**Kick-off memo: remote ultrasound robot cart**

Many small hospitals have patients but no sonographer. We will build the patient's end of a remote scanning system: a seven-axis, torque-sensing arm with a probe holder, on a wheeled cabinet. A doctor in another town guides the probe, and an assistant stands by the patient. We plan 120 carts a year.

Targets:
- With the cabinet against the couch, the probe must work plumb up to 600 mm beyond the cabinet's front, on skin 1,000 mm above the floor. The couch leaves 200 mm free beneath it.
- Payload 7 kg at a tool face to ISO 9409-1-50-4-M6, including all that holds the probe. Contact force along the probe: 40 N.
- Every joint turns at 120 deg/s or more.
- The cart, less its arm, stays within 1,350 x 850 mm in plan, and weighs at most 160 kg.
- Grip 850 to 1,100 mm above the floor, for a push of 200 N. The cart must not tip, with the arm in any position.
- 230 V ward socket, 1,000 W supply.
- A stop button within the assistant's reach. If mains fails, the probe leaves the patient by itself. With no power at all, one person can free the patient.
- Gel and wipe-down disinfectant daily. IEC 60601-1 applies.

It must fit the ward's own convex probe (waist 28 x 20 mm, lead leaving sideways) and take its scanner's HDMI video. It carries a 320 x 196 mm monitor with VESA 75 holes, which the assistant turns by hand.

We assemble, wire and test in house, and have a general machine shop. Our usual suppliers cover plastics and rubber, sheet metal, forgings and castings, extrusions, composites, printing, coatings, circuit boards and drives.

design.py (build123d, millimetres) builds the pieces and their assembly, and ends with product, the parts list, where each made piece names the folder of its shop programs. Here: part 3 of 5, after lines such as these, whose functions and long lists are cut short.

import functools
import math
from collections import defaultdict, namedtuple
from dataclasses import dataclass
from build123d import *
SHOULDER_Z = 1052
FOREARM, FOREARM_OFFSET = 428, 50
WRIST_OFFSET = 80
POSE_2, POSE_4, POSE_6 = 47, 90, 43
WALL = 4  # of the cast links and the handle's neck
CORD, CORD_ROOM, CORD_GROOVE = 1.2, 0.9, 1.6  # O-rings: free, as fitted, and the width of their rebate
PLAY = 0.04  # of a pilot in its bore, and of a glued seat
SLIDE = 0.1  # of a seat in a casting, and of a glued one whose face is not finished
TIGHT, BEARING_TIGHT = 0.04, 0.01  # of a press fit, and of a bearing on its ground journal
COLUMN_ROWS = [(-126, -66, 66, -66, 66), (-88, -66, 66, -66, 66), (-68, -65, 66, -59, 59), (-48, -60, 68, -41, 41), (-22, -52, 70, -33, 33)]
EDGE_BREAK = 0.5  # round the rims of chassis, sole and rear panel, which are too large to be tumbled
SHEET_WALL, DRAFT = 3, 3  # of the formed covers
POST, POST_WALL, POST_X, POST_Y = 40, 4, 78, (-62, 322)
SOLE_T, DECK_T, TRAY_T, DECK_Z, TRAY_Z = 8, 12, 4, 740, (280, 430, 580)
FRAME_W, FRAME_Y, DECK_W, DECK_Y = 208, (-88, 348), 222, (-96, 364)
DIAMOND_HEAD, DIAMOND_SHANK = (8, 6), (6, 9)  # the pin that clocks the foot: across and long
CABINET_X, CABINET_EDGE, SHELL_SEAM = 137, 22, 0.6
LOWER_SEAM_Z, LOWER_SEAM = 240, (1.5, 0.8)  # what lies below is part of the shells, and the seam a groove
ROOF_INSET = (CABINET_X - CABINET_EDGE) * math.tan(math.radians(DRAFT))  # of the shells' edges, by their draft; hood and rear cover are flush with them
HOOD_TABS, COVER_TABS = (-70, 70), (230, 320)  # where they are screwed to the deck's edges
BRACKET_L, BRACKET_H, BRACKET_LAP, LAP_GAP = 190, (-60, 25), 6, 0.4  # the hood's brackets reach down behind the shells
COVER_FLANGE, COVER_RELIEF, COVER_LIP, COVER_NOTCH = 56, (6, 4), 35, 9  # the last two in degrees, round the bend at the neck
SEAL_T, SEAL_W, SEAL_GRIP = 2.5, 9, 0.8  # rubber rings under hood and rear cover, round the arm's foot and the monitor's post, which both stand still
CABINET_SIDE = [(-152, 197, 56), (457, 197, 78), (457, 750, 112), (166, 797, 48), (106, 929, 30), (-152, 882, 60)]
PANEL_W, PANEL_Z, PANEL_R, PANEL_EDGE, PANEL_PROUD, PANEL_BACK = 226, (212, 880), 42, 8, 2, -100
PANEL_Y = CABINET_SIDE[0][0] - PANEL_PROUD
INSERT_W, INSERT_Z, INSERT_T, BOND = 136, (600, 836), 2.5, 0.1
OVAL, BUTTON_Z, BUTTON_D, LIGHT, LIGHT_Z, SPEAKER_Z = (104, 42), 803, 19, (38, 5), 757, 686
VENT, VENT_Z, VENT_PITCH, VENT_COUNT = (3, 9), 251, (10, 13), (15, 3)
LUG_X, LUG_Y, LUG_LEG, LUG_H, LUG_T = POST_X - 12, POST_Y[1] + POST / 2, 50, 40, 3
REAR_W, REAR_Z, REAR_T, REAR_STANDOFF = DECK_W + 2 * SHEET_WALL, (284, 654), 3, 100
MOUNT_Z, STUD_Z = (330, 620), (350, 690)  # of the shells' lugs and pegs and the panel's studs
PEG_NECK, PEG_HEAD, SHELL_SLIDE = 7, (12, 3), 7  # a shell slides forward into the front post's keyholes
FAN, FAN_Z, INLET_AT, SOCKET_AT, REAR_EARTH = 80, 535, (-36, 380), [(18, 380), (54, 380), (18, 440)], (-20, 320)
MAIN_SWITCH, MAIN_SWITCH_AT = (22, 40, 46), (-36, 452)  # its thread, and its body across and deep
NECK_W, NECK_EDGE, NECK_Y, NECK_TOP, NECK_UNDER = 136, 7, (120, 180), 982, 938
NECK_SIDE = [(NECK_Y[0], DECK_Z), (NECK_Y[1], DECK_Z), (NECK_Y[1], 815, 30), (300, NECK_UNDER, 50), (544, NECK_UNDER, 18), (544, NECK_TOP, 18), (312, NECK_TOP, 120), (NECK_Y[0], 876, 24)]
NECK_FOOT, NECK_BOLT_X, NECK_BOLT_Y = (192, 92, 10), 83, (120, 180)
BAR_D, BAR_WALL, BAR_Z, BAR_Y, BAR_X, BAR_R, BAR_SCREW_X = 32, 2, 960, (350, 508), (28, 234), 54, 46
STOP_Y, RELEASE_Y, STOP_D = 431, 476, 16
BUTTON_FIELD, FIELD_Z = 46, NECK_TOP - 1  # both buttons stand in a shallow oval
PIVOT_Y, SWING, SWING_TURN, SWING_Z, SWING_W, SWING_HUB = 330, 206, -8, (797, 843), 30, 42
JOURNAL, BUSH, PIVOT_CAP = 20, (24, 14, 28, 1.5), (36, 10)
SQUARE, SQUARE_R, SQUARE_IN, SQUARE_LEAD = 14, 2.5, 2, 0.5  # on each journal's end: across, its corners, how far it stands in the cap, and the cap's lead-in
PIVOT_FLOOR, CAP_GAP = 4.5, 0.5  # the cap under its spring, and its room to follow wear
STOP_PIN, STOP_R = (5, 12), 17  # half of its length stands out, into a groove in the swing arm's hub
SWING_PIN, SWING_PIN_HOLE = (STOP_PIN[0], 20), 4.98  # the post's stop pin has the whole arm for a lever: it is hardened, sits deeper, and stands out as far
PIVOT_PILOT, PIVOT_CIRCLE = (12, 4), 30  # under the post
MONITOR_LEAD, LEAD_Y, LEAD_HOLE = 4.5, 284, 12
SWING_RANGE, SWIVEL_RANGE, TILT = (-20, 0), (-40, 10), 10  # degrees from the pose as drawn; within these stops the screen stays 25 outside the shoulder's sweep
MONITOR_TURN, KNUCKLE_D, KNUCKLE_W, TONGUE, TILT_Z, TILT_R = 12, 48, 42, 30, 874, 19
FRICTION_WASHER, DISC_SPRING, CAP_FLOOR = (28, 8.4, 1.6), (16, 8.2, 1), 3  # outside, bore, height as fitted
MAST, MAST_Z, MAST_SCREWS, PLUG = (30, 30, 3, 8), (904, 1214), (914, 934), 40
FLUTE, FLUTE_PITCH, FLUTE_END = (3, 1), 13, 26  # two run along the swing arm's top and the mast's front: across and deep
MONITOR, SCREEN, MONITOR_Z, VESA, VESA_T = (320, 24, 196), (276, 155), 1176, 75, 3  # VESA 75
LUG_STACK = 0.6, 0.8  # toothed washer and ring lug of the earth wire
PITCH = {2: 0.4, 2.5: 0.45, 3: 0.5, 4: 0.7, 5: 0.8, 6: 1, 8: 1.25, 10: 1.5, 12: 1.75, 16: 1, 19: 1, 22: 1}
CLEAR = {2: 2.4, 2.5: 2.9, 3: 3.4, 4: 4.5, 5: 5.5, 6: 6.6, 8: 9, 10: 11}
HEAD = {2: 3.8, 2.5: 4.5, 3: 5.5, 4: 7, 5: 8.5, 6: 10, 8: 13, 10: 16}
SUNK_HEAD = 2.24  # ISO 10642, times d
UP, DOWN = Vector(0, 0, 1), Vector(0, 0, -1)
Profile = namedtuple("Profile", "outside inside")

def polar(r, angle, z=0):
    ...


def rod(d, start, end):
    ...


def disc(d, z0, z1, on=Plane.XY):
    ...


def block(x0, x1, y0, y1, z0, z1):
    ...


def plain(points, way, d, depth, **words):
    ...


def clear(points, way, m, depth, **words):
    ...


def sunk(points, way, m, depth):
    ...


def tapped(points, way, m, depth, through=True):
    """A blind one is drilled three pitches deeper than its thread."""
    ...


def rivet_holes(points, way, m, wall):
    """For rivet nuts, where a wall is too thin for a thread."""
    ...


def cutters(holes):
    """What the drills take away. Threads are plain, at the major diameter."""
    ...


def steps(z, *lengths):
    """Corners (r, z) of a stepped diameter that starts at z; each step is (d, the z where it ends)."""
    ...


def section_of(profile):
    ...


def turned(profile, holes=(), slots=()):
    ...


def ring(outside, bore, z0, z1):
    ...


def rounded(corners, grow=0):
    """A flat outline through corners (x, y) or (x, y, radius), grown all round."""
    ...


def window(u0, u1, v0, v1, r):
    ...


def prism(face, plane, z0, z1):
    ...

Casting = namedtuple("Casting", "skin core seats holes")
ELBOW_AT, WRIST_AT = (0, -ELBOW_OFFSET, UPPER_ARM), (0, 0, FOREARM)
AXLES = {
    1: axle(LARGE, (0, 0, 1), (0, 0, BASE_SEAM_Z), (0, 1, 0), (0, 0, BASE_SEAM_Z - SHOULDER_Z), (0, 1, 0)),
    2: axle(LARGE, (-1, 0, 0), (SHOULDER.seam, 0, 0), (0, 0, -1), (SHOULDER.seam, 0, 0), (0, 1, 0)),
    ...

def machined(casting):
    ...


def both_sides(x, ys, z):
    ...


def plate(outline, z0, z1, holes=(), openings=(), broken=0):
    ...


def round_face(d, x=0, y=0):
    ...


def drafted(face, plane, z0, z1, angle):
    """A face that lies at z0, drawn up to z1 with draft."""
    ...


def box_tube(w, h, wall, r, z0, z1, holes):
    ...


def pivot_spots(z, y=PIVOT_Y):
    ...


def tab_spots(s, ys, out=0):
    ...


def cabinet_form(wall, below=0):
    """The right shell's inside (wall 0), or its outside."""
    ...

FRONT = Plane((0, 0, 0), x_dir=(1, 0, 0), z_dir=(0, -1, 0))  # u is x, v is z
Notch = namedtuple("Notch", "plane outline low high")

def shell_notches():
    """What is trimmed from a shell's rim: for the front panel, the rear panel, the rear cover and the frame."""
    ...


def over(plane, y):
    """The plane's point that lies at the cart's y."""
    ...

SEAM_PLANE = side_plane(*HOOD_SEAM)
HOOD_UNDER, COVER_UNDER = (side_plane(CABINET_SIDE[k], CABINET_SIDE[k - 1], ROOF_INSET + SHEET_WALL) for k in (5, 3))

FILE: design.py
def lower_seam_floor():
    """Seen from above: the groove goes round the front corner, and runs out at the rear one."""
    x, y0, y1 = CABINET_X - LOWER_SEAM[1], CABINET_SIDE[0][0] + 8.5, CABINET_SIDE[1][0]
    return rounded([(PANEL_W / 2 - 15, y0), (x, y0, CABINET_EDGE), (x, y1), (PANEL_W / 2 - 15, y1)])


@functools.cache
def make_right_shell():
    with BuildPart() as part:
        add(cabinet_form(SHEET_WALL))
        add([cabinet_form(0, 5), block(-1, SHELL_SEAM / 2, -CABINET_X * 2, CABINET_X * 4, 0, SHOULDER_Z)], mode=Mode.SUBTRACT)
        split(bisect_by=SEAM_PLANE.offset(-SHELL_SEAM / 2), keep=Keep.BOTTOM)
        add([prism(n.outline, n.plane, n.low, n.high) for n in shell_notches().values()], mode=Mode.SUBTRACT)
        with BuildSketch(Plane.XY.offset(LOWER_SEAM_Z)):
            add(rounded(window(PANEL_W / 2 - 10, CABINET_X + 5, PANEL_Y, CABINET_SIDE[1][0] - 5, 0)))
            add(lower_seam_floor(), mode=Mode.SUBTRACT)
        extrude(amount=LOWER_SEAM[0], mode=Mode.SUBTRACT)
    return part.part


def make_left_shell():
    with BuildPart() as part:
        add(mirror(make_right_shell(), Plane.YZ, mode=Mode.PRIVATE))
    return part.part


HOOD_FRONT, HOOD_SIDE = (Plane(SEAM_PLANE.location.inverse() * plane.location) for plane in (FRONT, Plane.YZ))  # the hood stands on its seam


def hood_form(wall, below=0):
    """The hood's inside (wall 0), or its outside. Its sides lean in by the draft"""
    with BuildPart() as part:
        extrude(HOOD_SIDE * rounded(CABINET_SIDE, -ROOF_INSET - CABINET_EDGE), 2 * CABINET_X, both=True)
        for s in (1, -1):
            split(bisect_by=Plane((s * (CABINET_X - LAP_GAP), 0, 0), z_dir=(s, 0, math.tan(math.radians(DRAFT)))).offset(-CABINET_EDGE), keep=Keep.BOTTOM)
        offset(amount=CABINET_EDGE - SHEET_WALL + wall, kind=Kind.ARC)
        split(bisect_by=Plane.XY.offset(SHELL_SEAM / 2 - below))
    return part.part


def hood_openings():
    """For the arm's column, the front panel and the handle's neck."""
    return {"column": Notch(Plane(SEAM_PLANE.to_local_coords(over(HOOD_UNDER, 0))), seal_outline(2 * COLUMN_ROWS[0][2], SEAM_PLANE, 2), -SHEET_WALL, 2 * SHEET_WALL),
            "front panel": shell_notches()["front"]._replace(plane=HOOD_FRONT),
            "neck": Notch(HOOD_FRONT, rounded(window(-NECK_W / 2, NECK_W / 2, DECK_Z, NECK_SIDE[-1][1], NECK_EDGE + 1), 1), -NECK_Y[1], 10 - NECK_Y[0])}


def make_hood():
    """In one piece, so that nothing spilt gets in from above. It goes down over the arm's foot, the front panel and the neck."""
    with BuildPart() as part:
        add(hood_form(SHEET_WALL))
        add(hood_form(0, 5), mode=Mode.SUBTRACT)
        add([prism(n.outline, n.plane, n.low, n.high) for n in hood_openings().values()], mode=Mode.SUBTRACT)
    return part.part


BRACKET_PLANE = Plane(over(SEAM_PLANE, sum(HOOD_TABS) / 2 - 7), x_dir=(1, 0, 0), z_dir=SEAM_PLANE.z_dir)


def bracket_line():
    """Corners (x, z) of the face that lies on the hood and looks away from the deck."""
    (low, high), lean, x = BRACKET_H, math.tan(math.radians(DRAFT)), SHELL_INSIDE - LAP_GAP
    ledge = -BRACKET_LAP - 2 * LUG_T
    return [(x - high * lean, high), (x - ledge * lean, ledge), (DECK_W / 2 + LUG_T, ledge), (DECK_W / 2 + LUG_T, low)]


def bracket_holes():
    """Two for each side that it may serve."""
    spots = [BRACKET_PLANE.to_local_coords(at) for at in tab_spots(1, HOOD_TABS)]
    return clear([(at.X, s * at.Y, at.Z) for at in spots for s in (1, -1)], (1, 0, 0), 4, LUG_T)


def make_hood_bracket():
    """Glued into the hood. It backs the shell's edge, and leads what comes through the seam down outside the trays"""
    top, heel, knee, foot = (Vector(*p) for p in bracket_line())
    inward = Vector(-LUG_T, 0).rotate(Axis.Z, DRAFT)
    inside = heel + Vector(-LUG_T / math.tan(math.radians(45 - DRAFT / 2)), LUG_T)
    corners = [(top, 0), (heel, 2 * LUG_T), (knee, LUG_T), (foot, 0), (foot + Vector(-LUG_T, 0), 0), (knee + Vector(-LUG_T, LUG_T), 2 * LUG_T), (inside, LUG_T), (top + inward, 0)]
    with BuildPart() as part:
        extrude(Plane.XZ * rounded([(p.X, p.Y, r) if r else (p.X, p.Y) for p, r in corners]), BRACKET_L / 2, both=True)
        add(cutters(bracket_holes()), mode=Mode.SUBTRACT)
    return part.part


def cover_bends():
    """Along the rear cover's underside: where the bend at the neck ends, and its radius; where the rear bend begins, its radius and its angle."""
    rear, front, top = (Vector(*corner[:2]) for corner in CABINET_SIDE[2:5])
    up, down, inset = (front - rear).get_angle(top - front), (rear - front).get_angle(Vector(0, -1)), ROOF_INSET + SHEET_WALL
    (*_, large), (*_, small) = CABINET_SIDE[2:4]
    return (small * math.tan(math.radians(up / 2)), small + inset), ((rear - front).length - large * math.tan(math.radians(down / 2)), large - inset, down)

def on_cover(y):
    return COVER_UNDER.to_local_coords(over(COVER_UNDER, y)).Y


def cover_openings():
    """For the monitor's post and its lead."""
    return [round_face(SWING_HUB + 3, 0, on_cover(PIVOT_Y)), round_face(LEAD_HOLE, 0, on_cover(LEAD_Y))]


def cover_holes():
    return [hole for s in (1, -1) for hole in clear([COVER_UNDER.to_local_coords(at) for at in tab_spots(s, COVER_TABS)], (s, 0, 0), 4, SHEET_WALL)]


def cover_flange_span():
    (start, _), (end, *_) = cover_bends()
    return start + sum(COVER_RELIEF), end - sum(COVER_RELIEF)


def make_rear_cover():
    """Rolled sheet that roofs the step behind the neck and overhangs the rear panel. Its flanges lead what comes through the seams past the deck."""
    t, half, x, ((start, small), (end, large, angle)), (y0, y1) = SHEET_WALL, REAR_W / 2, DECK_W / 2, cover_bends(), cover_flange_span()

    def edge(x0, x1, y):
        return Plane.XZ.offset(-y) * rounded(window(x0, x1, 0, t, 0))

    with BuildPart() as part:
        with BuildSketch():
            add(rounded(window(-half, half, start, end, 0)))
            add([rounded(window(*sorted((s * (x - t), s * half)), y0 - COVER_RELIEF[1], y1 + COVER_RELIEF[1], 0)) for s in (1, -1)] + cover_openings(), mode=Mode.SUBTRACT)
        extrude(amount=t)
        neck_axis = Axis((0, start, small), (-1, 0, 0))
        revolve(edge(-half, half, start), neck_axis, COVER_NOTCH)
        revolve([edge(*sorted((s * (NECK_W / 2 + 1), s * half)), start) for s in (1, -1)], neck_axis, COVER_LIP)
        revolve(edge(-half, half, end), Axis((0, end, -large), (-1, 0, 0)), angle)
        for s in (1, -1):
            flange = [(x - t, 0), (x, 0, t), (x, -COVER_FLANGE), (half, -COVER_FLANGE), (half, t, 2 * t), (x - t, t)]
            extrude(Plane.XZ.offset(-y0) * rounded([(s * u, *rest) for u, *rest in flange]), y1 - y0, dir=(0, 1, 0))
        add(cutters(cover_holes()), mode=Mode.SUBTRACT)
    return part.part


def seal_outline(d, plane, grow):
    """What a plumb post of that diameter leaves in a sloping plane, nearly."""
    half = d / 2 / plane.z_dir.Z
    return rounded(window(-d / 2, d / 2, -half, half, d / 2), grow)


def make_seal(d, plane):
    with BuildPart() as part:
        with BuildSketch():
            add(seal_outline(d, plane, SEAL_W))
            add(seal_outline(d, plane, -SEAL_GRIP), mode=Mode.SUBTRACT)
        extrude(amount=SEAL_T)
    return part.part


def panel_form(wall, below=0):
    """The front panel's inside (wall 0), or its outside; it follows the cabinet round the upper and lower corner."""
    grow = wall - SHEET_WALL
    with BuildPart() as part:
        add(drafted(rounded(window(-PANEL_W / 2 - 2, PANEL_W / 2 + 2, *PANEL_Z, PANEL_R), grow + below * math.tan(math.radians(DRAFT))), FRONT, -PANEL_BACK - below, 10 - PANEL_Y, DRAFT))
        add(prism(rounded(CABINET_SIDE, PANEL_PROUD + grow), Plane.YZ, -CABINET_X, CABINET_X), mode=Mode.INTERSECT)
        face = [f for f in part.faces() if abs(f.normal_at().Y) > 0.1 and f.center().Y < PANEL_BACK - 1]
        edges = [e for f in face for e in f.edges()]
        fillet([e for e in edges if sum(e.is_same(other) for other in edges) == 1], PANEL_EDGE + grow)
    return part.part


def vent_spots():
    (across, up), (columns, rows) = VENT_PITCH, VENT_COUNT
    return [(across * (column - (columns - 1) / 2), VENT_Z + up * row) for column in range(columns) for row in range(rows)]


def insert_opening():
    return window(-INSERT_W / 2 + 18, INSERT_W / 2 - 18, INSERT_Z[0] + 30, INSERT_Z[1] - 14, 12)


def make_front_panel():
    with BuildPart() as part:
        add(panel_form(SHEET_WALL))
        add(panel_form(0, 5), mode=Mode.SUBTRACT)
        with BuildSketch(FRONT.offset(1 - PANEL_Y)):
            add(rounded(insert_opening()))
            with Locations(vent_spots()):
                SlotOverall(VENT[1], VENT[0], rotation=90)
        extrude(amount=-2 * SHEET_WALL - 1, mode=Mode.SUBTRACT)
    return part.part


def insert_outline():
    return rounded(window(-INSERT_W / 2, INSERT_W / 2, *INSERT_Z, 20))


def insert_openings():
    speaker = [round_face(3, x + s, SPEAKER_Z + 9.5 * row) for x in (-39, -13, 13, 39) for s in (-4, 4) for row in range(-5, 6)]
    return [round_face(BUTTON_D + 0.3, 0, BUTTON_Z), rounded(window(-LIGHT[0] / 2, LIGHT[0] / 2, LIGHT_Z - LIGHT[1] / 2, LIGHT_Z + LIGHT[1] / 2, 2), 0.15), *speaker]


def make_panel_insert():
    with BuildPart() as part:
        with BuildSketch():
            add(insert_outline())
            add(insert_openings(), mode=Mode.SUBTRACT)
        extrude(amount=INSERT_T)
    return part.part


def make_button_plate():
    with BuildPart() as part:
        with BuildSketch():
            SlotOverall(*OVAL)
            Circle(BUTTON_D / 2 + 0.15, mode=Mode.SUBTRACT)
        extrude(amount=2)
    return part.part


def make_power_button():
    return turned(Profile(steps(-30, (16, -16), (BUTTON_D, 0), (22, 1.5), (15, 2.2)), []))


def make_panel_nut(d, across):
    with BuildPart() as part:
        with BuildSketch():
            RegularPolygon(across / 2, 6, major_radius=False)
            Circle(d / 2, mode=Mode.SUBTRACT)
        extrude(amount=3)
    return part.part


def make_status_light():
    with BuildPart() as part:
        extrude(rounded(window(-LIGHT[0] / 2, LIGHT[0] / 2, -LIGHT[1] / 2, LIGHT[1] / 2, 2)), INSERT_T + 0.5, dir=UP)
        add(block(-LIGHT[0] / 2 - 5, LIGHT[0] / 2 + 5, -7, 7, -6, 0))
    return part.part


def make_speaker():
    with BuildPart() as part:
        with BuildSketch(Plane.XZ):
            Polygon((0, -9), (9, -11), (37, -1), (37, 0), (44, 0), (44, -3), (20, -18), (20, -30), (0, -30), align=None)
        revolve(axis=Axis.Z)
    return part.part


SHELL_INSIDE = CABINET_X - SHEET_WALL
PEG_LENGTH = SHELL_INSIDE - POST_X - POST / 2


def lug_holes():
    return clear([(POST_X, LUG_Y, 0)], (0, 1, 0), 5, LUG_T)


def make_shell_lug():
    """An angle, glued into a shell and screwed to a rear post. Upside down it serves the other shell"""
    x, y, inside = SHELL_INSIDE, LUG_Y, LUG_T
    with BuildPart() as part:
        extrude(rounded([(LUG_X, y), (x, y, 2 * inside), (x, y + LUG_LEG), (x - inside, y + LUG_LEG), (x - inside, y + inside, inside), (LUG_X, y + inside)]), LUG_H / 2, both=True)
        add(cutters(lug_holes()), mode=Mode.SUBTRACT)
    return part.part


def make_shell_peg():
    """Glued into a shell. Its head goes behind a front post's wall, and stays there while the lugs are screwed down"""
    neck = PEG_LENGTH + POST_WALL + 0.4
    return turned(Profile(steps(0, (30, 4), (22, PEG_LENGTH), (PEG_NECK, neck), (PEG_HEAD[0], neck + PEG_HEAD[1])), []))


STUD_LENGTH = POST_Y[0] - POST / 2 - PANEL_Y - SHEET_WALL


def make_panel_stud():
    """Glued behind the front panel and screwed through a front post"""
    return turned(Profile(steps(0, (28, 4), (16, STUD_LENGTH)), []), plain([UP * STUD_LENGTH], DOWN, 6, 12, through=False))


def rear_spots():
    """On the rear panel, whose x and y are the cart's x and z: its own screws, the fan's, the inlet's and the sockets'."""
    own = [(s * POST_X, z) for s in (1, -1) for z in MOUNT_Z]
    fan = [(u, FAN_Z + v) for u in (-35.75, 35.75) for v in (-35.75, 35.75)]
    inlet = [(INLET_AT[0] + s * 20, INLET_AT[1]) for s in (1, -1)]
    return own, fan, inlet, [(x + s * 9.5, z - s * 12) for x, z in SOCKET_AT for s in (1, -1)]


def rear_outline():
    return rounded(window(-REAR_W / 2, REAR_W / 2, *REAR_Z, 10))


def rear_openings():
    x, z = INLET_AT
    grille = [rounded(window(-w, w, FAN_Z + v - 2.5, FAN_Z + v + 2.5, 2)) for v in range(-32, 33, 8) for w in [round(math.sqrt(38**2 - v * v)) - 2]]
    return [rounded(window(x - 14.3, x + 14.3, z - 24.3, z + 24.3, 2)), *(round_face(24, *at) for at in SOCKET_AT), round_face(MAIN_SWITCH[0] + 0.4, *MAIN_SWITCH_AT), *grille]


def rear_holes():
    own, fan, inlet, sockets = ([(u, v, REAR_T) for u, v in spots] for spots in rear_spots())
    return clear(own, DOWN, 5, REAR_T) + clear([*fan, (*REAR_EARTH, REAR_T)], DOWN, 4, REAR_T) + tapped(inlet + sockets, DOWN, 3, REAR_T)


def make_rear_panel():
    return plate(rear_outline(), 0, REAR_T, rear_holes(), rear_openings(), EDGE_BREAK)


def fan_threads():
    return tapped([(u, v - FAN_Z, 0) for u, v in rear_spots()[1]], UP, 4, 10, False)


def make_fan():
    with BuildPart() as part:
        with BuildSketch():
            RectangleRounded(FAN, FAN, 4)
            Circle(FAN / 2 - 2, mode=Mode.SUBTRACT)
            Circle(16)
            with PolarLocations(27, 7):
                Rectangle(25, 3, rotation=20)
        extrude(amount=25)
        add(cutters(fan_threads()), mode=Mode.SUBTRACT)
    return part.part


def make_mains_inlet():
    """IEC C14, with switch, fuses and filter."""
    with BuildPart() as part:
        add([prism(rounded(window(-14, 14, -24, 24, 2)), Plane.XY, 0, 58), prism(rounded(window(-25, 25, -27, 27, 4)), Plane.XY, -3, 0), block(-9, 9, 9, 21, -6, -3)])
        add(prism(rounded([(-12, -20), (12, -20), (12, -9), (7, -4), (-7, -4), (-12, -9)]), Plane.XY, -3, 13), mode=Mode.SUBTRACT)
        add(cutters(clear([(-20, 0, 0), (20, 0, 0)], DOWN, 3, 3)), mode=Mode.SUBTRACT)
    return part.part


def make_main_switch():
    """It goes in from behind, and its nut holds it. The turning of its key is not drawn"""
    d, side, deep = MAIN_SWITCH
    with BuildPart() as part:
        with BuildSketch(Plane.XY.offset(REAR_T)):
            RectangleRounded(side, side, 5)
        extrude(amount=deep)
        add([disc(d, -8, REAR_T), block(-3, 3, -9, 9, -22, -8)])
    return part.part


def make_panel_socket():
    with BuildPart() as part:
        add([disc(23.6, 0, 30), prism(rounded(window(-13, 13, -15.5, 15.5, 3)), Plane.XY, -3, 0)])
        add(block(-7.5, 7.5, -5, 5, -3, 12), mode=Mode.SUBTRACT)
        add(cutters(clear([(9.5, -12, 0), (-9.5, 12, 0)], DOWN, 3, 3)), mode=Mode.SUBTRACT)
    return part.part


# ======== Handle ========

def bar_screw_spots(z):
    return both_sides(BAR_SCREW_X, BAR_Y, z)


def button_field(grow):
    r = BUTTON_FIELD / 2
    return Plane.XY.offset(FIELD_Z) * rounded(window(-r, r, STOP_Y - r, RELEASE_Y + r, r), grow)


@functools.cache
def neck_casting():
    half, (foot_w, foot_l, foot_t) = NECK_W / 2, NECK_FOOT
    with BuildPart() as skin:
        extrude(Plane.YZ * rounded(NECK_SIDE), half, both=True)
        fillet([e for e in skin.faces().filter_by(Axis.X).edges() if e.center().Z > DECK_Z + 1], NECK_EDGE)
        with BuildSketch(Plane.XY.offset(DECK_Z)):
            with Locations((0, sum(NECK_Y) / 2)):
                RectangleRounded(foot_w, foot_l, 10)
        extrude(amount=foot_t)
        extrude(button_field(0), NECK_TOP - FIELD_Z, dir=UP, mode=Mode.SUBTRACT)
    with BuildPart() as core:
        extrude(Plane.YZ * rounded([(y, z - 16) for y, z in NECK_SIDE[:2]] + NECK_SIDE[2:], -WALL), half - WALL, both=True)
        fillet([e for e in core.faces().filter_by(Axis.X).edges() if e.center().Z > DECK_Z], NECK_EDGE - WALL)
        extrude(button_field(WALL), WALL, dir=DOWN, mode=Mode.SUBTRACT)
        for y in BAR_Y:
            add([rod(BAR_D + 8, (s * (BAR_X[0] - 3), y, BAR_Z), (s * half, y, BAR_Z)) for s in (1, -1)], mode=Mode.SUBTRACT)
            add([rod(BAR_D + 0.6, (s * BAR_X[0], y, BAR_Z), (s * (half + 12), y, BAR_Z)) for s in (1, -1)] + [rod(BAR_D - 8, (-half, y, BAR_Z), (half, y, BAR_Z))])
    holes = clear(both_sides(NECK_BOLT_X, NECK_BOLT_Y, DECK_Z), UP, 8, foot_t) + clear(bar_screw_spots(NECK_UNDER), UP, 5, BAR_Z - BAR_D / 2 - NECK_UNDER + 1) + tapped([(0, y, FIELD_Z) for y in (STOP_Y, RELEASE_Y)], DOWN, STOP_D, WALL)
    return Casting(skin.part, core.part, [], holes)


def make_handle_neck():
    return machined(neck_casting())


def handlebar_holes():
    return rivet_holes([(BAR_SCREW_X, s * (BAR_Y[1] - BAR_Y[0]) / 2, -BAR_D / 2) for s in (1, -1)], UP, 5, BAR_WALL + 1)


def make_handlebar():
    """One half of the loop."""
    (x0, x1), y = BAR_X, (BAR_Y[1] - BAR_Y[0]) / 2
    with BuildPart() as part:
        with BuildLine():
            FilletPolyline((x0, -y), (x1, -y), (x1, y), (x0, y), radius=BAR_R)
        with BuildSketch(Plane.YZ.offset(x0)):
            with Locations((-y, 0)):
                Circle(BAR_D / 2)
                Circle(BAR_D / 2 - BAR_WALL, mode=Mode.SUBTRACT)
        sweep()
        add(cutters(handlebar_holes()), mode=Mode.SUBTRACT)
    return part.part


def make_stop_button():
    """It is screwed in with its flying leads, which then go down the neck. Its stroke is not drawn"""
    with BuildPart() as part:
        with BuildSketch(Plane.XZ):
            add(rounded([(0, -26), (7, -26), (7, -10), (STOP_D / 2, -10), (STOP_D / 2, 0), (11, 0), (12, 5), (15.5, 7, 1), (15.5, 17, 3), (0, 18)]))
        revolve(axis=Axis.Z)
    return part.part


def make_release_button():
    """Flat, with flying leads. Its stroke is not drawn"""
    return turned(Profile(steps(-20, (14, -10), (STOP_D, 0), (19, 1), (13, 1.4)), []))


# ======== Monitor arm ========

THRUST_Z = SWING_Z[0] - BUSH[3], SWING_Z[1] + BUSH[3]
POST_END, KNUCKLE_END, SQUARE_H = THRUST_Z[1] + SQUARE_IN, THRUST_Z[0] - SQUARE_IN, SQUARE_IN + CAP_GAP
STOP_ANGLES = SWING_TURN + sum(SWING_RANGE) / 2, 180 + SWING_TURN - MONITOR_TURN - sum(SWIVEL_RANGE) / 2  # of the pins in post and knuckle
STOP_OUT = STOP_PIN[1] / 2
STOP_HOLES = (SWING_PIN_HOLE, SWING_PIN[1] - STOP_OUT), (STOP_PIN[0], STOP_PIN[1] - STOP_OUT)  # across and deep


def stop_pin_hole(k):
    return plain([polar(STOP_R, STOP_ANGLES[k], THRUST_Z[k])], (DOWN, UP)[k], *STOP_HOLES[k], reamed=True, through=False)


def square_outline(grow=0):
    return rounded(window(-SQUARE / 2, SQUARE / 2, -SQUARE / 2, SQUARE / 2, SQUARE_R), grow)


def square_waste(low):
    """What is milled from a journal's end, to leave the square that keys the cap."""
    return disc(2 * JOURNAL, low, low + SQUARE_H) - prism(square_outline(), Plane.XY, low, low + SQUARE_H)


def pivot_post_profile():
    return Profile(steps(DECK_Z - PIVOT_PILOT[1], (PIVOT_PILOT[0] - PLAY, DECK_Z), (SWING_HUB, THRUST_Z[0]), (JOURNAL - 0.06, POST_END)), [])


def pivot_post_holes():
    return tapped(pivot_spots(DECK_Z, 0), UP, 6, 15, False) + tapped([UP * POST_END], DOWN, 8, 15, False) + stop_pin_hole(0)


def make_pivot_post():
    with BuildPart() as part:
        revolve(section_of(pivot_post_profile()), Axis.Z)
        add(square_waste(POST_END - SQUARE_H), mode=Mode.SUBTRACT)
        add(cutters(pivot_post_holes()), mode=Mode.SUBTRACT)
    return part.part


def swing_outline():
    with BuildSketch() as outline:
        with Locations((SWING / 2, 0)):
            Rectangle(SWING, SWING_W)
        with Locations((0, 0), (SWING, 0)):
            Circle(SWING_HUB / 2)
        fillet([v for v in outline.vertices() if abs(abs(v.Y) - SWING_W / 2) < 0.01], 10)
    return outline.faces()[0]


def swing_pocket():
    return window(SWING_HUB / 2 + 2, SWING - SWING_HUB / 2 - 2, -SWING_W / 2 + 5, SWING_W / 2 - 5, 8)


def stop_groove(k):
    """In the hub's face, toward the beam: k is 0 under the post's end, 1 on top of the knuckle's. Its ends stop the pin."""
    first, last = (SWING_RANGE, SWIVEL_RANGE)[k]
    half = (last - first) / 2 - math.degrees(SLIDE / STOP_R)
    with BuildSketch() as groove:
        SlotArc(Edge.make_circle(STOP_R, start_angle=180 * k - half, end_angle=180 * k + half), STOP_PIN[0] + 2 * SLIDE)
    return Pos(SWING * k, 0, SWING_Z[k]) * groove.face()


def flutes(start, end):
    """Along x."""
    r = FLUTE[0] / 2
    return [rounded(window(start - r, end + r, y - r, y + r, r)) for y in (-FLUTE_PITCH / 2, FLUTE_PITCH / 2)]


def make_swing_arm():
    low, high = SWING_Z
    with BuildPart() as part:
        extrude(Plane.XY.offset(low) * swing_outline(), high - low, dir=UP)
        extrude(Plane.XY.offset(low) * rounded(swing_pocket()), high - low - 8, dir=UP, mode=Mode.SUBTRACT)
        with Locations((0, 0, high), (SWING, 0, high)):
            Hole(BUSH[0] / 2)
        for k, way in enumerate((UP, DOWN)):
            extrude(stop_groove(k), STOP_PIN[0], dir=way, mode=Mode.SUBTRACT)
        with BuildSketch(Plane.XY.offset(high)):
            add(flutes(FLUTE_END, SWING - FLUTE_END))
        extrude(amount=-FLUTE[1], mode=Mode.SUBTRACT)
    return part.part


def bush_profile():
    d, length, flange, thick = BUSH
    return Profile(steps(-length, (d + 0.06, 0), (flange, thick)), steps(-length, (JOURNAL + 0.04, thick)))


def make_pivot_bush():
    """Its flange is the pivot's friction washer."""
    return turned(bush_profile())


def pivot_cap_profile():
    d, h = PIVOT_CAP
    return Profile(steps(0, (d, h)), steps(0, (CLEAR[8], PIVOT_FLOOR), (DISC_SPRING[0] + 1, h)))


def make_pivot_cap():
    """Keyed to the journal: the bush slides on the cap, and spring and screw carry no torque."""
    with BuildPart() as part:
        revolve(section_of(pivot_cap_profile()), Axis.Z)
        extrude(square_outline(SLIDE / 2), SQUARE_H, dir=UP, mode=Mode.SUBTRACT)
        chamfer(part.faces().sort_by(Axis.Z)[0].inner_wires()[0].edges(), SQUARE_LEAD)
    return part.part


SLOT, SLOT_Z = TONGUE + 2 * FRICTION_WASHER[2], TILT_Z - TILT_R


def knuckle_profile():
    return Profile(steps(KNUCKLE_END, (JOURNAL - 0.06, THRUST_Z[1]), (KNUCKLE_D, TILT_Z + TILT_R)), [])


def knuckle_holes():
    return tapped([UP * KNUCKLE_END], UP, 8, 15, False) + plain([(KNUCKLE_W / 2, 0, TILT_Z)], (-1, 0, 0), 8.1, KNUCKLE_W, reamed=True) + stop_pin_hole(1)


def cheek_outline():
    return rounded([(-TILT_R, SLOT_Z), (TILT_R, SLOT_Z), (TILT_R, TILT_Z + TILT_R, TILT_R - 1), (-TILT_R, TILT_Z + TILT_R, TILT_R - 1)])


def make_knuckle():
    """Its cheeks are thin, so that the tilt screw draws them onto the friction washers."""
    with BuildPart() as part:
        revolve(section_of(knuckle_profile()), Axis.Z)
        cheeks = [prism(cheek_outline(), Plane.YZ, x, x + (KNUCKLE_W - SLOT) / 2) for x in (-KNUCKLE_W / 2, SLOT / 2)]
        add(disc(2 * KNUCKLE_D, SLOT_Z, TILT_Z + KNUCKLE_D) - cheeks, mode=Mode.SUBTRACT)
        add(square_waste(KNUCKLE_END), mode=Mode.SUBTRACT)
        add(cutters(knuckle_holes()), mode=Mode.SUBTRACT)
    return part.part


def tilt_cap_profile():
    return Profile([*steps(0, (2 * TILT_R - 1, 8)), (TILT_R - 5, 13)], steps(0, (8.4, CAP_FLOOR), (20, 13)))


def make_tilt_cap():
    return turned(tilt_cap_profile())


def tongue_outline():
    """Its heel stands on the knuckle's floor when the mast is upright, its toe when it is tilted."""
    y, corner = MAST[1] / 2, TILT_R * math.tan(math.radians(TILT / 2))
    return rounded([(y, MAST_Z[0] - 5), (-y, MAST_Z[0] - 5), (-y, SLOT_Z + (y - corner) * math.tan(math.radians(TILT)), 1), (-corner, SLOT_Z, TILT_R), (y, SLOT_Z, 1)])


def plug_outline():
    w, d, wall, r = MAST
    return rounded(window(-w / 2, w / 2, -d / 2, d / 2, r), -wall - 0.15)


def mast_spots(y, zs):
    return [Vector(0, y, z) for z in zs]


def mast_eye_holes():
    return plain([(TONGUE / 2, 0, TILT_Z)], (-1, 0, 0), 8.1, TONGUE, reamed=True) + tapped(mast_spots(MAST[2] + 0.15 - MAST[1] / 2, MAST_SCREWS), (0, 1, 0), 4, 11, False)


def make_mast_eye():
    w, d, _, r = MAST
    with BuildPart() as part:
        extrude(Plane.YZ * tongue_outline(), TONGUE / 2, both=True)
        add(prism(rounded(window(-w / 2, w / 2, -d / 2, d / 2, r)), Plane.XY, MAST_Z[0] - 5, MAST_Z[0]))
        add(prism(plug_outline(), Plane.XY, MAST_Z[0], MAST_Z[0] + PLUG))
        add(cutters(mast_eye_holes()), mode=Mode.SUBTRACT)
    return part.part


VESA_SCREWS = MONITOR_Z - 25, MONITOR_Z + 15


def mast_holes():
    front = -MAST[1] / 2
    return sunk(mast_spots(front, MAST_SCREWS), (0, 1, 0), 4, MAST[2]) + rivet_holes(mast_spots(front, VESA_SCREWS), (0, 1, 0), 4, MAST[2])


def make_mast():
    with BuildPart() as part:
        add(box_tube(*MAST, *MAST_Z, mast_holes()))
        with BuildSketch(Plane((0, -MAST[1] / 2, 0), x_dir=UP, z_dir=(0, -1, 0))):
            add(flutes(*MAST_Z))
        extrude(amount=-FLUTE[1], mode=Mode.SUBTRACT)
    return part.part


def make_mast_plug():
    w, d, wall, r = MAST
    with BuildPart() as part:
        add(prism(rounded(window(-w / 2, w / 2, -d / 2, d / 2, r)), Plane.XY, 0, 3))
        add(prism(rounded(window(-w / 2, w / 2, -d / 2, d / 2, r), -wall), Plane.XY, -11, 0))
    return part.part


def vesa_spots(z):
    return [Vector(u, v, z) for u in (-VESA / 2, VESA / 2) for v in (-VESA / 2, VESA / 2)]


def vesa_outline():
    return rounded(window(-VESA / 2 - 10, VESA / 2 + 10, -VESA / 2 - 10, VESA / 2 + 10, 8))


def vesa_holes():
    return clear(vesa_spots(VESA_T), DOWN, 4, VESA_T) + sunk([(0, z - MONITOR_Z, VESA_T) for z in VESA_SCREWS], DOWN, 4, VESA_T)


def make_vesa_plate():
    """VESA 75"""
    return plate(vesa_outline(), 0, VESA_T, vesa_holes())


def monitor_threads():
    return tapped(vesa_spots(0), UP, 4, 8, False)


def make_monitor():
    w, thick, h = MONITOR
    with BuildPart() as part:
        with BuildSketch():
            RectangleRounded(w, h, 12)
        extrude(amount=thick)
        fillet(part.faces().sort_by(Axis.Z)[0].edges(), 10)
        fillet(part.faces().sort_by(Axis.Z)[-1].edges(), 2.5)
        with BuildSketch(Plane.XY.offset(thick)):
            Rectangle(*SCREEN)
        extrude(amount=-2, mode=Mode.SUBTRACT)
        add(cutters(monitor_threads()), mode=Mode.SUBTRACT)
    return part.part


def make_screen():
    with BuildPart() as part:
        with BuildSketch(Plane.XY.offset(MONITOR[1] - 2)):
            Rectangle(*SCREEN)
        extrude(amount=1)
    return part.part


# ======== Standard parts ========

def make_screw(standard):
    """ISO 4762 cap, ISO 10642 countersunk, ISO 7380 button head, or ISO 4026 set screw, by its name."""
    kind, size = standard.split()
    d, length = (float(v) for v in size[1:].split("x"))
    r, tip = d / 2, 0.1 * d
    shank = [(0, -length), (r - tip, -length), (r, tip - length)]
    head, top, key = {
        "ISO4762": ([(r, 0), (HEAD[d] / 2, 0), (HEAD[d] / 2, 0.9 * d), (HEAD[d] / 2 - tip, d)], d, 0.8 * d),
        "ISO10642": ([(r, -0.62 * d), (SUNK_HEAD * r, 0)], 0, 0.62 * d),
        "ISO7380": ([(r, 0), (1.9 * r, 0), (1.9 * r, 0.1 * d), (1.5 * r, 0.36 * d), (0.8 * r, 0.55 * d)], 0.55 * d, 0.62 * d),
        "ISO4026": ([(r, 0)], 0, 0.5 * d)}[kind]
    with BuildPart() as part:
        with BuildSketch(Plane.XZ):
            Polygon(*shank, *head, (0, top), align=None)
        revolve(axis=Axis.Z)
        with BuildSketch(Plane.XY.offset(top)):
            RegularPolygon(key / 2, 6, major_radius=False)
        extrude(amount=-0.42 * d, mode=Mode.SUBTRACT)
    return part.part


def make_standoff(d, length):
    """Hexagon, with a male thread below and a female one above."""
    with BuildPart() as part:
        with BuildSketch():
            RegularPolygon(HEAD[d] / 2, 6, major_radius=False)
        extrude(amount=length)
        add(disc(d, -2 * d, 0))
        add(disc(d, length - 2.2 * d, length), mode=Mode.SUBTRACT)
    return part.part


def make_lock_nut():
    """ISO 7040 M8."""
    with BuildPart() as part:
        with BuildSketch():
            RegularPolygon(6.5, 6, major_radius=False)
        extrude(amount=6.8)
        add(disc(12.2, 6.8, 9.2))
        add(disc(8, 0, 9.2), mode=Mode.SUBTRACT)
    return part.part


def make_dowel(d, length):
    return turned(ring(d, 0, 0, length))


def make_diamond_pin():
    """Its r6 shank is pressed in up to the head, which is relieved along X, so that it only clocks."""
    (d, height), (shank, length) = DIAMOND_HEAD, DIAMOND_SHANK
    with BuildPart() as part:
        revolve(section_of(Profile(steps(-length, (shank + 0.025, 0), (d, height)), [])), Axis.Z)
        with BuildSketch():
            Circle(d)
            Polygon((0.48 * d, 0), (0, 0.7 * d), (-0.48 * d, 0), (0, -0.7 * d), align=None, mode=Mode.SUBTRACT)
        extrude(amount=height, mode=Mode.SUBTRACT)
    return part.part


def make_insert(d, length):
    with BuildPart() as part:
        add(disc(d + 1, -length, 0))
        add(disc(d, -length, 0), mode=Mode.SUBTRACT)
    return part.part


def make_cable_bush(outside, bore, length):
    return turned(ring(outside + TIGHT, bore, 0, length))


def make_rivet_nut(d):
    with BuildPart() as part:
        add(disc(d + 2, -12, 0))
        add(disc(d, -12, 0), mode=Mode.SUBTRACT)
    return part.part


def make_toothed_washer():
    with BuildPart() as part:
        with BuildSketch():
            Circle(4)
            Circle(2.15, mode=Mode.SUBTRACT)
            with PolarLocations(4, 8):
                Rectangle(2, 0.8, mode=Mode.SUBTRACT)
        extrude(amount=LUG_STACK[0])
    return part.part


def make_earth_lug():
    with BuildPart() as part:
        add([disc(8.6, 0, LUG_STACK[1]), block(-2, 2, 0, 9, 0, LUG_STACK[1]), rod(4.6, (0, 7, 2.4), (0, 14, 2.4))])
        add(disc(4.3, 0, LUG_STACK[1]), mode=Mode.SUBTRACT)
    return part.part


def make_grommet(hole, bore, length):
    """Slit, so that it goes round a cable which has its plugs on. The slit and its ribs are not drawn"""
    return turned(Profile(steps(-length, (hole + TIGHT, 0), (hole + 2, 1)), steps(-length, (bore, 1))))


def make_o_ring(bore):
    with BuildPart() as part:
        Torus((bore + CORD) / 2, CORD / 2)
    return part.part


def make_lead_clip():
    """The probe's lead snaps in from the side."""
    with BuildPart() as part:
        with BuildSketch():
            RectangleRounded(20, 20, 3)
        extrude(amount=1.5)
        with BuildSketch(Plane.XZ):
            with Locations((0, 6)):
                Circle(5.2)
                Circle(3.7, mode=Mode.SUBTRACT)
            with Locations((0, 11)):
                Rectangle(5, 8, mode=Mode.SUBTRACT)
        extrude(amount=5, both=True)
    return part.part


def make_washer(outside, bore, height):
    with BuildPart() as part:
        with BuildSketch():
            Circle(outside / 2)
            Circle(bore / 2, mode=Mode.SUBTRACT)
        extrude(amount=height)
    return part.part


def make_earth_nut():
    """ISO 4032 M4."""
    with BuildPart() as part:
        with BuildSketch():
            RegularPolygon(3.5, 6, major_radius=False)
            Circle(2, mode=Mode.SUBTRACT)
        extrude(amount=3.2)
    return part.part


# ======== Where everything goes, and in what order ========

WHITE, GREY, BRIGHT, DARK = "#eeeeec paint", "#77797b paint", "#c4c6c8 aluminium", "#1c1c1e plastic"
FOAM = "#e6e6e3 rubber"
CAST, BAR, STEEL = "aluminium A356", "aluminium 6061-T6", "mild steel S235"  # the foundry heat-treats the arm's castings to T6, before they are cut
FRAMES = {"cart": Location()}
FRAMES["link 1"] = Pos(0, 0, SHOULDER_Z)
FRAMES["link 2"] = FRAMES["link 3"] = FRAMES["link 1"] * Rot(POSE_2, 0, 0)
FRAMES["link 4"] = FRAMES["link 3"] * Pos(ELBOW_AT) * Rot(POSE_4, 0, 0)
FRAMES["link 5"] = FRAMES["link 4"] * Pos(0, FOREARM_OFFSET, 0)
FRAMES["link 6"] = FRAMES["link 5"] * Pos(WRIST_AT) * Rot(POSE_6, 0, 0)
FRAMES["link 7"] = FRAMES["link 6"] * Pos(0, WRIST_OFFSET, 0)
FRAMES["swing arm"] = Pos(0, PIVOT_Y, 0) * Rot(0, 0, SWING_TURN)
FRAMES["knuckle"] = FRAMES["mast"] = FRAMES["swing arm"] * Pos(SWING, 0, 0) * Rot(0, 0, MONITOR_TURN - SWING_TURN)
# Housing link, driven link, and the axis's own range, counted from the pose as drawn. Within these ranges the controller keeps arm and tool off each other, off the cart, and out of all the room that the monitor can take
AXES = {"base": (1, "cart", "link 1", (-179, 179)), "shoulder": (2, "link 1", "link 2", (-90 - POSE_2, 90 - POSE_2)), "upper arm roll": (3, "link 3", "link 2", (-179, 179)),
        "elbow": (4, "link 3", "link 4", (-POSE_4, 175 - POSE_4)), "forearm roll": (5, "link 5", "link 4", (-179, 179)), "wrist pitch": (6, "link 6", "link 5", (-179 - POSE_6, 179 - POSE_6)),
        "probe spin": (7, "link 6", "link 7", (-179, 179))}

pieces, shapes, places, bodies = {}, {}, defaultdict(list), defaultdict(list, cart=[])
joins, joints, couples, drives, stops, loops, wheels, cables = [], [], [], [], [], [], [], []


def made(name, material, finish, make, *sizes):
    pieces[name] = {"folder": name.lower().replace(" ", "_"), "material": material, "finish": finish}
    shapes[name] = functools.partial(make, *sizes)
    return name


def bought(name, what, make, *sizes, threads=(), **words):
    pieces[name] = {"bought": what, **words}
    if threads:
        pieces[name]["threads"] = [t if isinstance(t, dict) else {"male": False, "d": t.d, "pitch": PITCH[t.d], "from": t.at, "to": t.at + t.way * t.thread} for t in threads]
    shapes[name] = functools.partial(make, *sizes)
    return name


def male(d, z0, z1):
    return {"male": True, "d": d, "pitch": PITCH[d], "from": [0, 0, z0], "to": [0, 0, z1]}


def put(name, body, *spots):
    """Sets copies of a piece on a body, and gives their names."""
    names = [f"{name}-{len(places[name]) + k + 1}" for k in range(len(spots))]
    places[name] += spots
    bodies[body] += names
    return names


def point(frame, at):
    return (frame * Pos(at)).position


def heading(frame, way):
    return point(frame, way) - frame.position


def facing(at, way):
    return Location(Plane(at, z_dir=way))


def step(copies, way=None, travel=40):
    return {"put": copies, "from": way, "travel": travel} if way is not None else {"put": copies}


def brought_in(straight, *moves):
    """A step whose pieces come in from the side first."""
    return {"put": straight["put"], "path": [Vector(straight["from"]) * straight["travel"], *moves]}


def group(name, first, rest, way, travel):
    """Pieces that are put together aside, and then fitted as one."""
    return [{"group": name, "steps": [step(first), *rest]}, step(["@" + name], way, travel)]


def join(how, firsts, seconds):
    joins.extend([a, b, how] for a in firsts for b in seconds)


def screw(kind, d, length):
    """Cap screws are class 12.9. Every screw of the arm, the castors, the locks and the monitor's arm has a locking patch, which also seals its thread"""
    name = {"ISO4762": "Cap screw", "ISO10642": "Countersunk screw", "ISO7380": "Button screw", "ISO4026": "Set screw"}[kind]
    standard = f"{kind} M{d:g}x{length:g}"
    return bought(f"{name} {standard.split()[1]}", standard, make_screw, standard, finish="zinc steel" if kind == "ISO4762" else "stainless steel")


def fasten(name, body, frame, spots, way, beyond=6):
    """One step: screws whose heads bear at the spots and whose shanks point that way."""
    way = Vector(way)
    return step(put(name, body, *(frame * facing(at, -way) for at in spots)), heading(frame, -way), float(name.rpartition("x")[2]) + beyond)


def standoff(d, length):
    return bought(f"Standoff M{d:g}x{length}", f"hexagon standoff M{d:g} x {length}, male and female", make_standoff, d, length, material="brass", finish="nickel", threads=[male(d, 0, -2 * d), *tapped([UP * length], DOWN, d, 2.2 * d)])


def dowel(d, length):
    return bought(f"Dowel {d}x{length}", f"ISO2338 {d}x{length}", make_dowel, d, length)


def insert(d, length):
    return bought(f"Insert M{d}", f"INSERT M{d}x{length}", make_insert, d, length)


def rivet_nuts(d, body, frame, spots, out, walls):
    """One step. Each nut is upset behind its wall; its bulge and flush head are not drawn"""
    name = bought(f"Rivet nut M{d}", f"blind rivet nut M{d}, small head", make_rivet_nut, d, material=STEEL, finish="zinc steel", threads=tapped([Vector()], DOWN, d, 12))
    nuts = put(name, body, *(frame * facing(at, out) for at in spots))
    joins.extend([nut, wall, "crimp"] for nut, wall in zip(nuts, walls))
    return step(nuts, heading(frame, Vector(out)), 15)


def earth_lug(frame, travel=12):
    """A toothed washer, which bites through the coat, and the wire's lug on it."""
    washer = bought("Earth lock washer", "toothed lock washer M4", make_toothed_washer, material=STEEL, finish="zinc steel")
    lug = bought("Earth lug", "ring lug M4 for 2.5 mm2", make_earth_lug, material="brass", finish="nickel")
    return [step(put(name, "cart", frame * Pos(0, 0, z)), heading(frame, UP), travel) for name, z in ((washer, 0), (lug, LUG_STACK[0]))]


def cable(d, finish, *through):
    """Each point: body, frame, where, and the way the cable runs there."""
    cables.append({"d": d, "finish": finish, "through": [[body, point(frame, Vector(at)), heading(frame, Vector(way).normalized())] for body, frame, at, way in through]})

def cores(d, colours, *through):
    """Two or three wires that run side by side, without a twist."""
    _, frame, _, first = through[0]
    level = Vector(first).cross(UP)
    side, before, line = heading(frame, level.normalized() if level.length else Vector(1, 0, 0)), heading(frame, Vector(first).normalized()), []
    for body, frame, at, way in through:
        way = heading(frame, Vector(way).normalized())
        side, before = side - (before + way) * side.dot(way) / max(1 + before.dot(way), 1e-6), way
        line.append((body, point(frame, Vector(at)), way, side * 0.55 * d / math.sin(math.pi / len(colours))))
    for k, colour in enumerate(colours):
        cable(d, f"{colour} rubber", *((body, Location(), at + side.rotate(Axis((0, 0, 0), way), 360 * k / len(colours)), way) for body, at, way, side in line))


def cable_bush(outside, bore, length):
    """Its slit, and the ribs by which it holds, are not drawn"""
    return bought(f"Cable bush {outside:.0f}x{length}", f"slit, ribbed insulating cable bush {outside:.0f} x {bore} x {length}", make_cable_bush, outside, bore, length, material="PA6", finish=DARK)


def grommet(hole, bore, length, body, frame, host):
    """One step."""
    name = bought(f"Grommet {hole:g}x{bore:g}x{length:g}", f"slit grommet with cord grip {hole:g} x {bore:g} x {length:g}", make_grommet, hole, bore, length, material="rubber EPDM", finish="black rubber")
    copy = put(name, body, frame)
    join("press", copy, host)
    return step(copy, heading(frame, UP), length + 5)


def guide_bush(hole, bore, length, body, frame, host):
    """One step. The harness slides and turns freely in it."""
    name = bought(f"Guide bush {hole:g}x{bore:g}x{length:g}", f"slit, smooth guide bush {hole:g} x {bore:g} x {length:g}", make_grommet, hole, bore, length, material="PA6", finish="white plastic")
    copy = put(name, body, frame)
    join("press", copy, host)
    return step(copy, heading(frame, UP), length + 5)


def o_ring(bore):
    return bought(f"O-ring {bore:g}x{CORD}", f"ORING {bore:g}x{CORD}", make_o_ring, bore, material="rubber NBR", finish="black rubber")


def with_seal(cover, name, d, plane, y):
    """One step: the ring is glued under its cover."""
    middle = over(plane.offset(-SEAL_T / 2), y)
    seal = put(made(name, "rubber EPDM", "black rubber", make_seal, d, plane), "cart", Plane(middle, plane.x_dir, plane.z_dir).offset(-SEAL_T / 2).location)
    join("glue", seal, cover)
    return step(seal, -plane.z_dir, 130)


def tab_screws(ys):
    return [fasten(screw("ISO7380", 4, 10), "cart", FRAMES["cart"], tab_spots(s, ys, SHEET_WALL), (-s, 0, 0)) for s in (1, -1)]


def on(link, at, way):
    return link, FRAMES[link], at, way


def seats_of(axis):
    k, housing, output, _ = AXES[axis]
    return AXLES[k].module, FRAMES[housing] * AXLES[k].housing.location, FRAMES[output] * AXLES[k].output.location
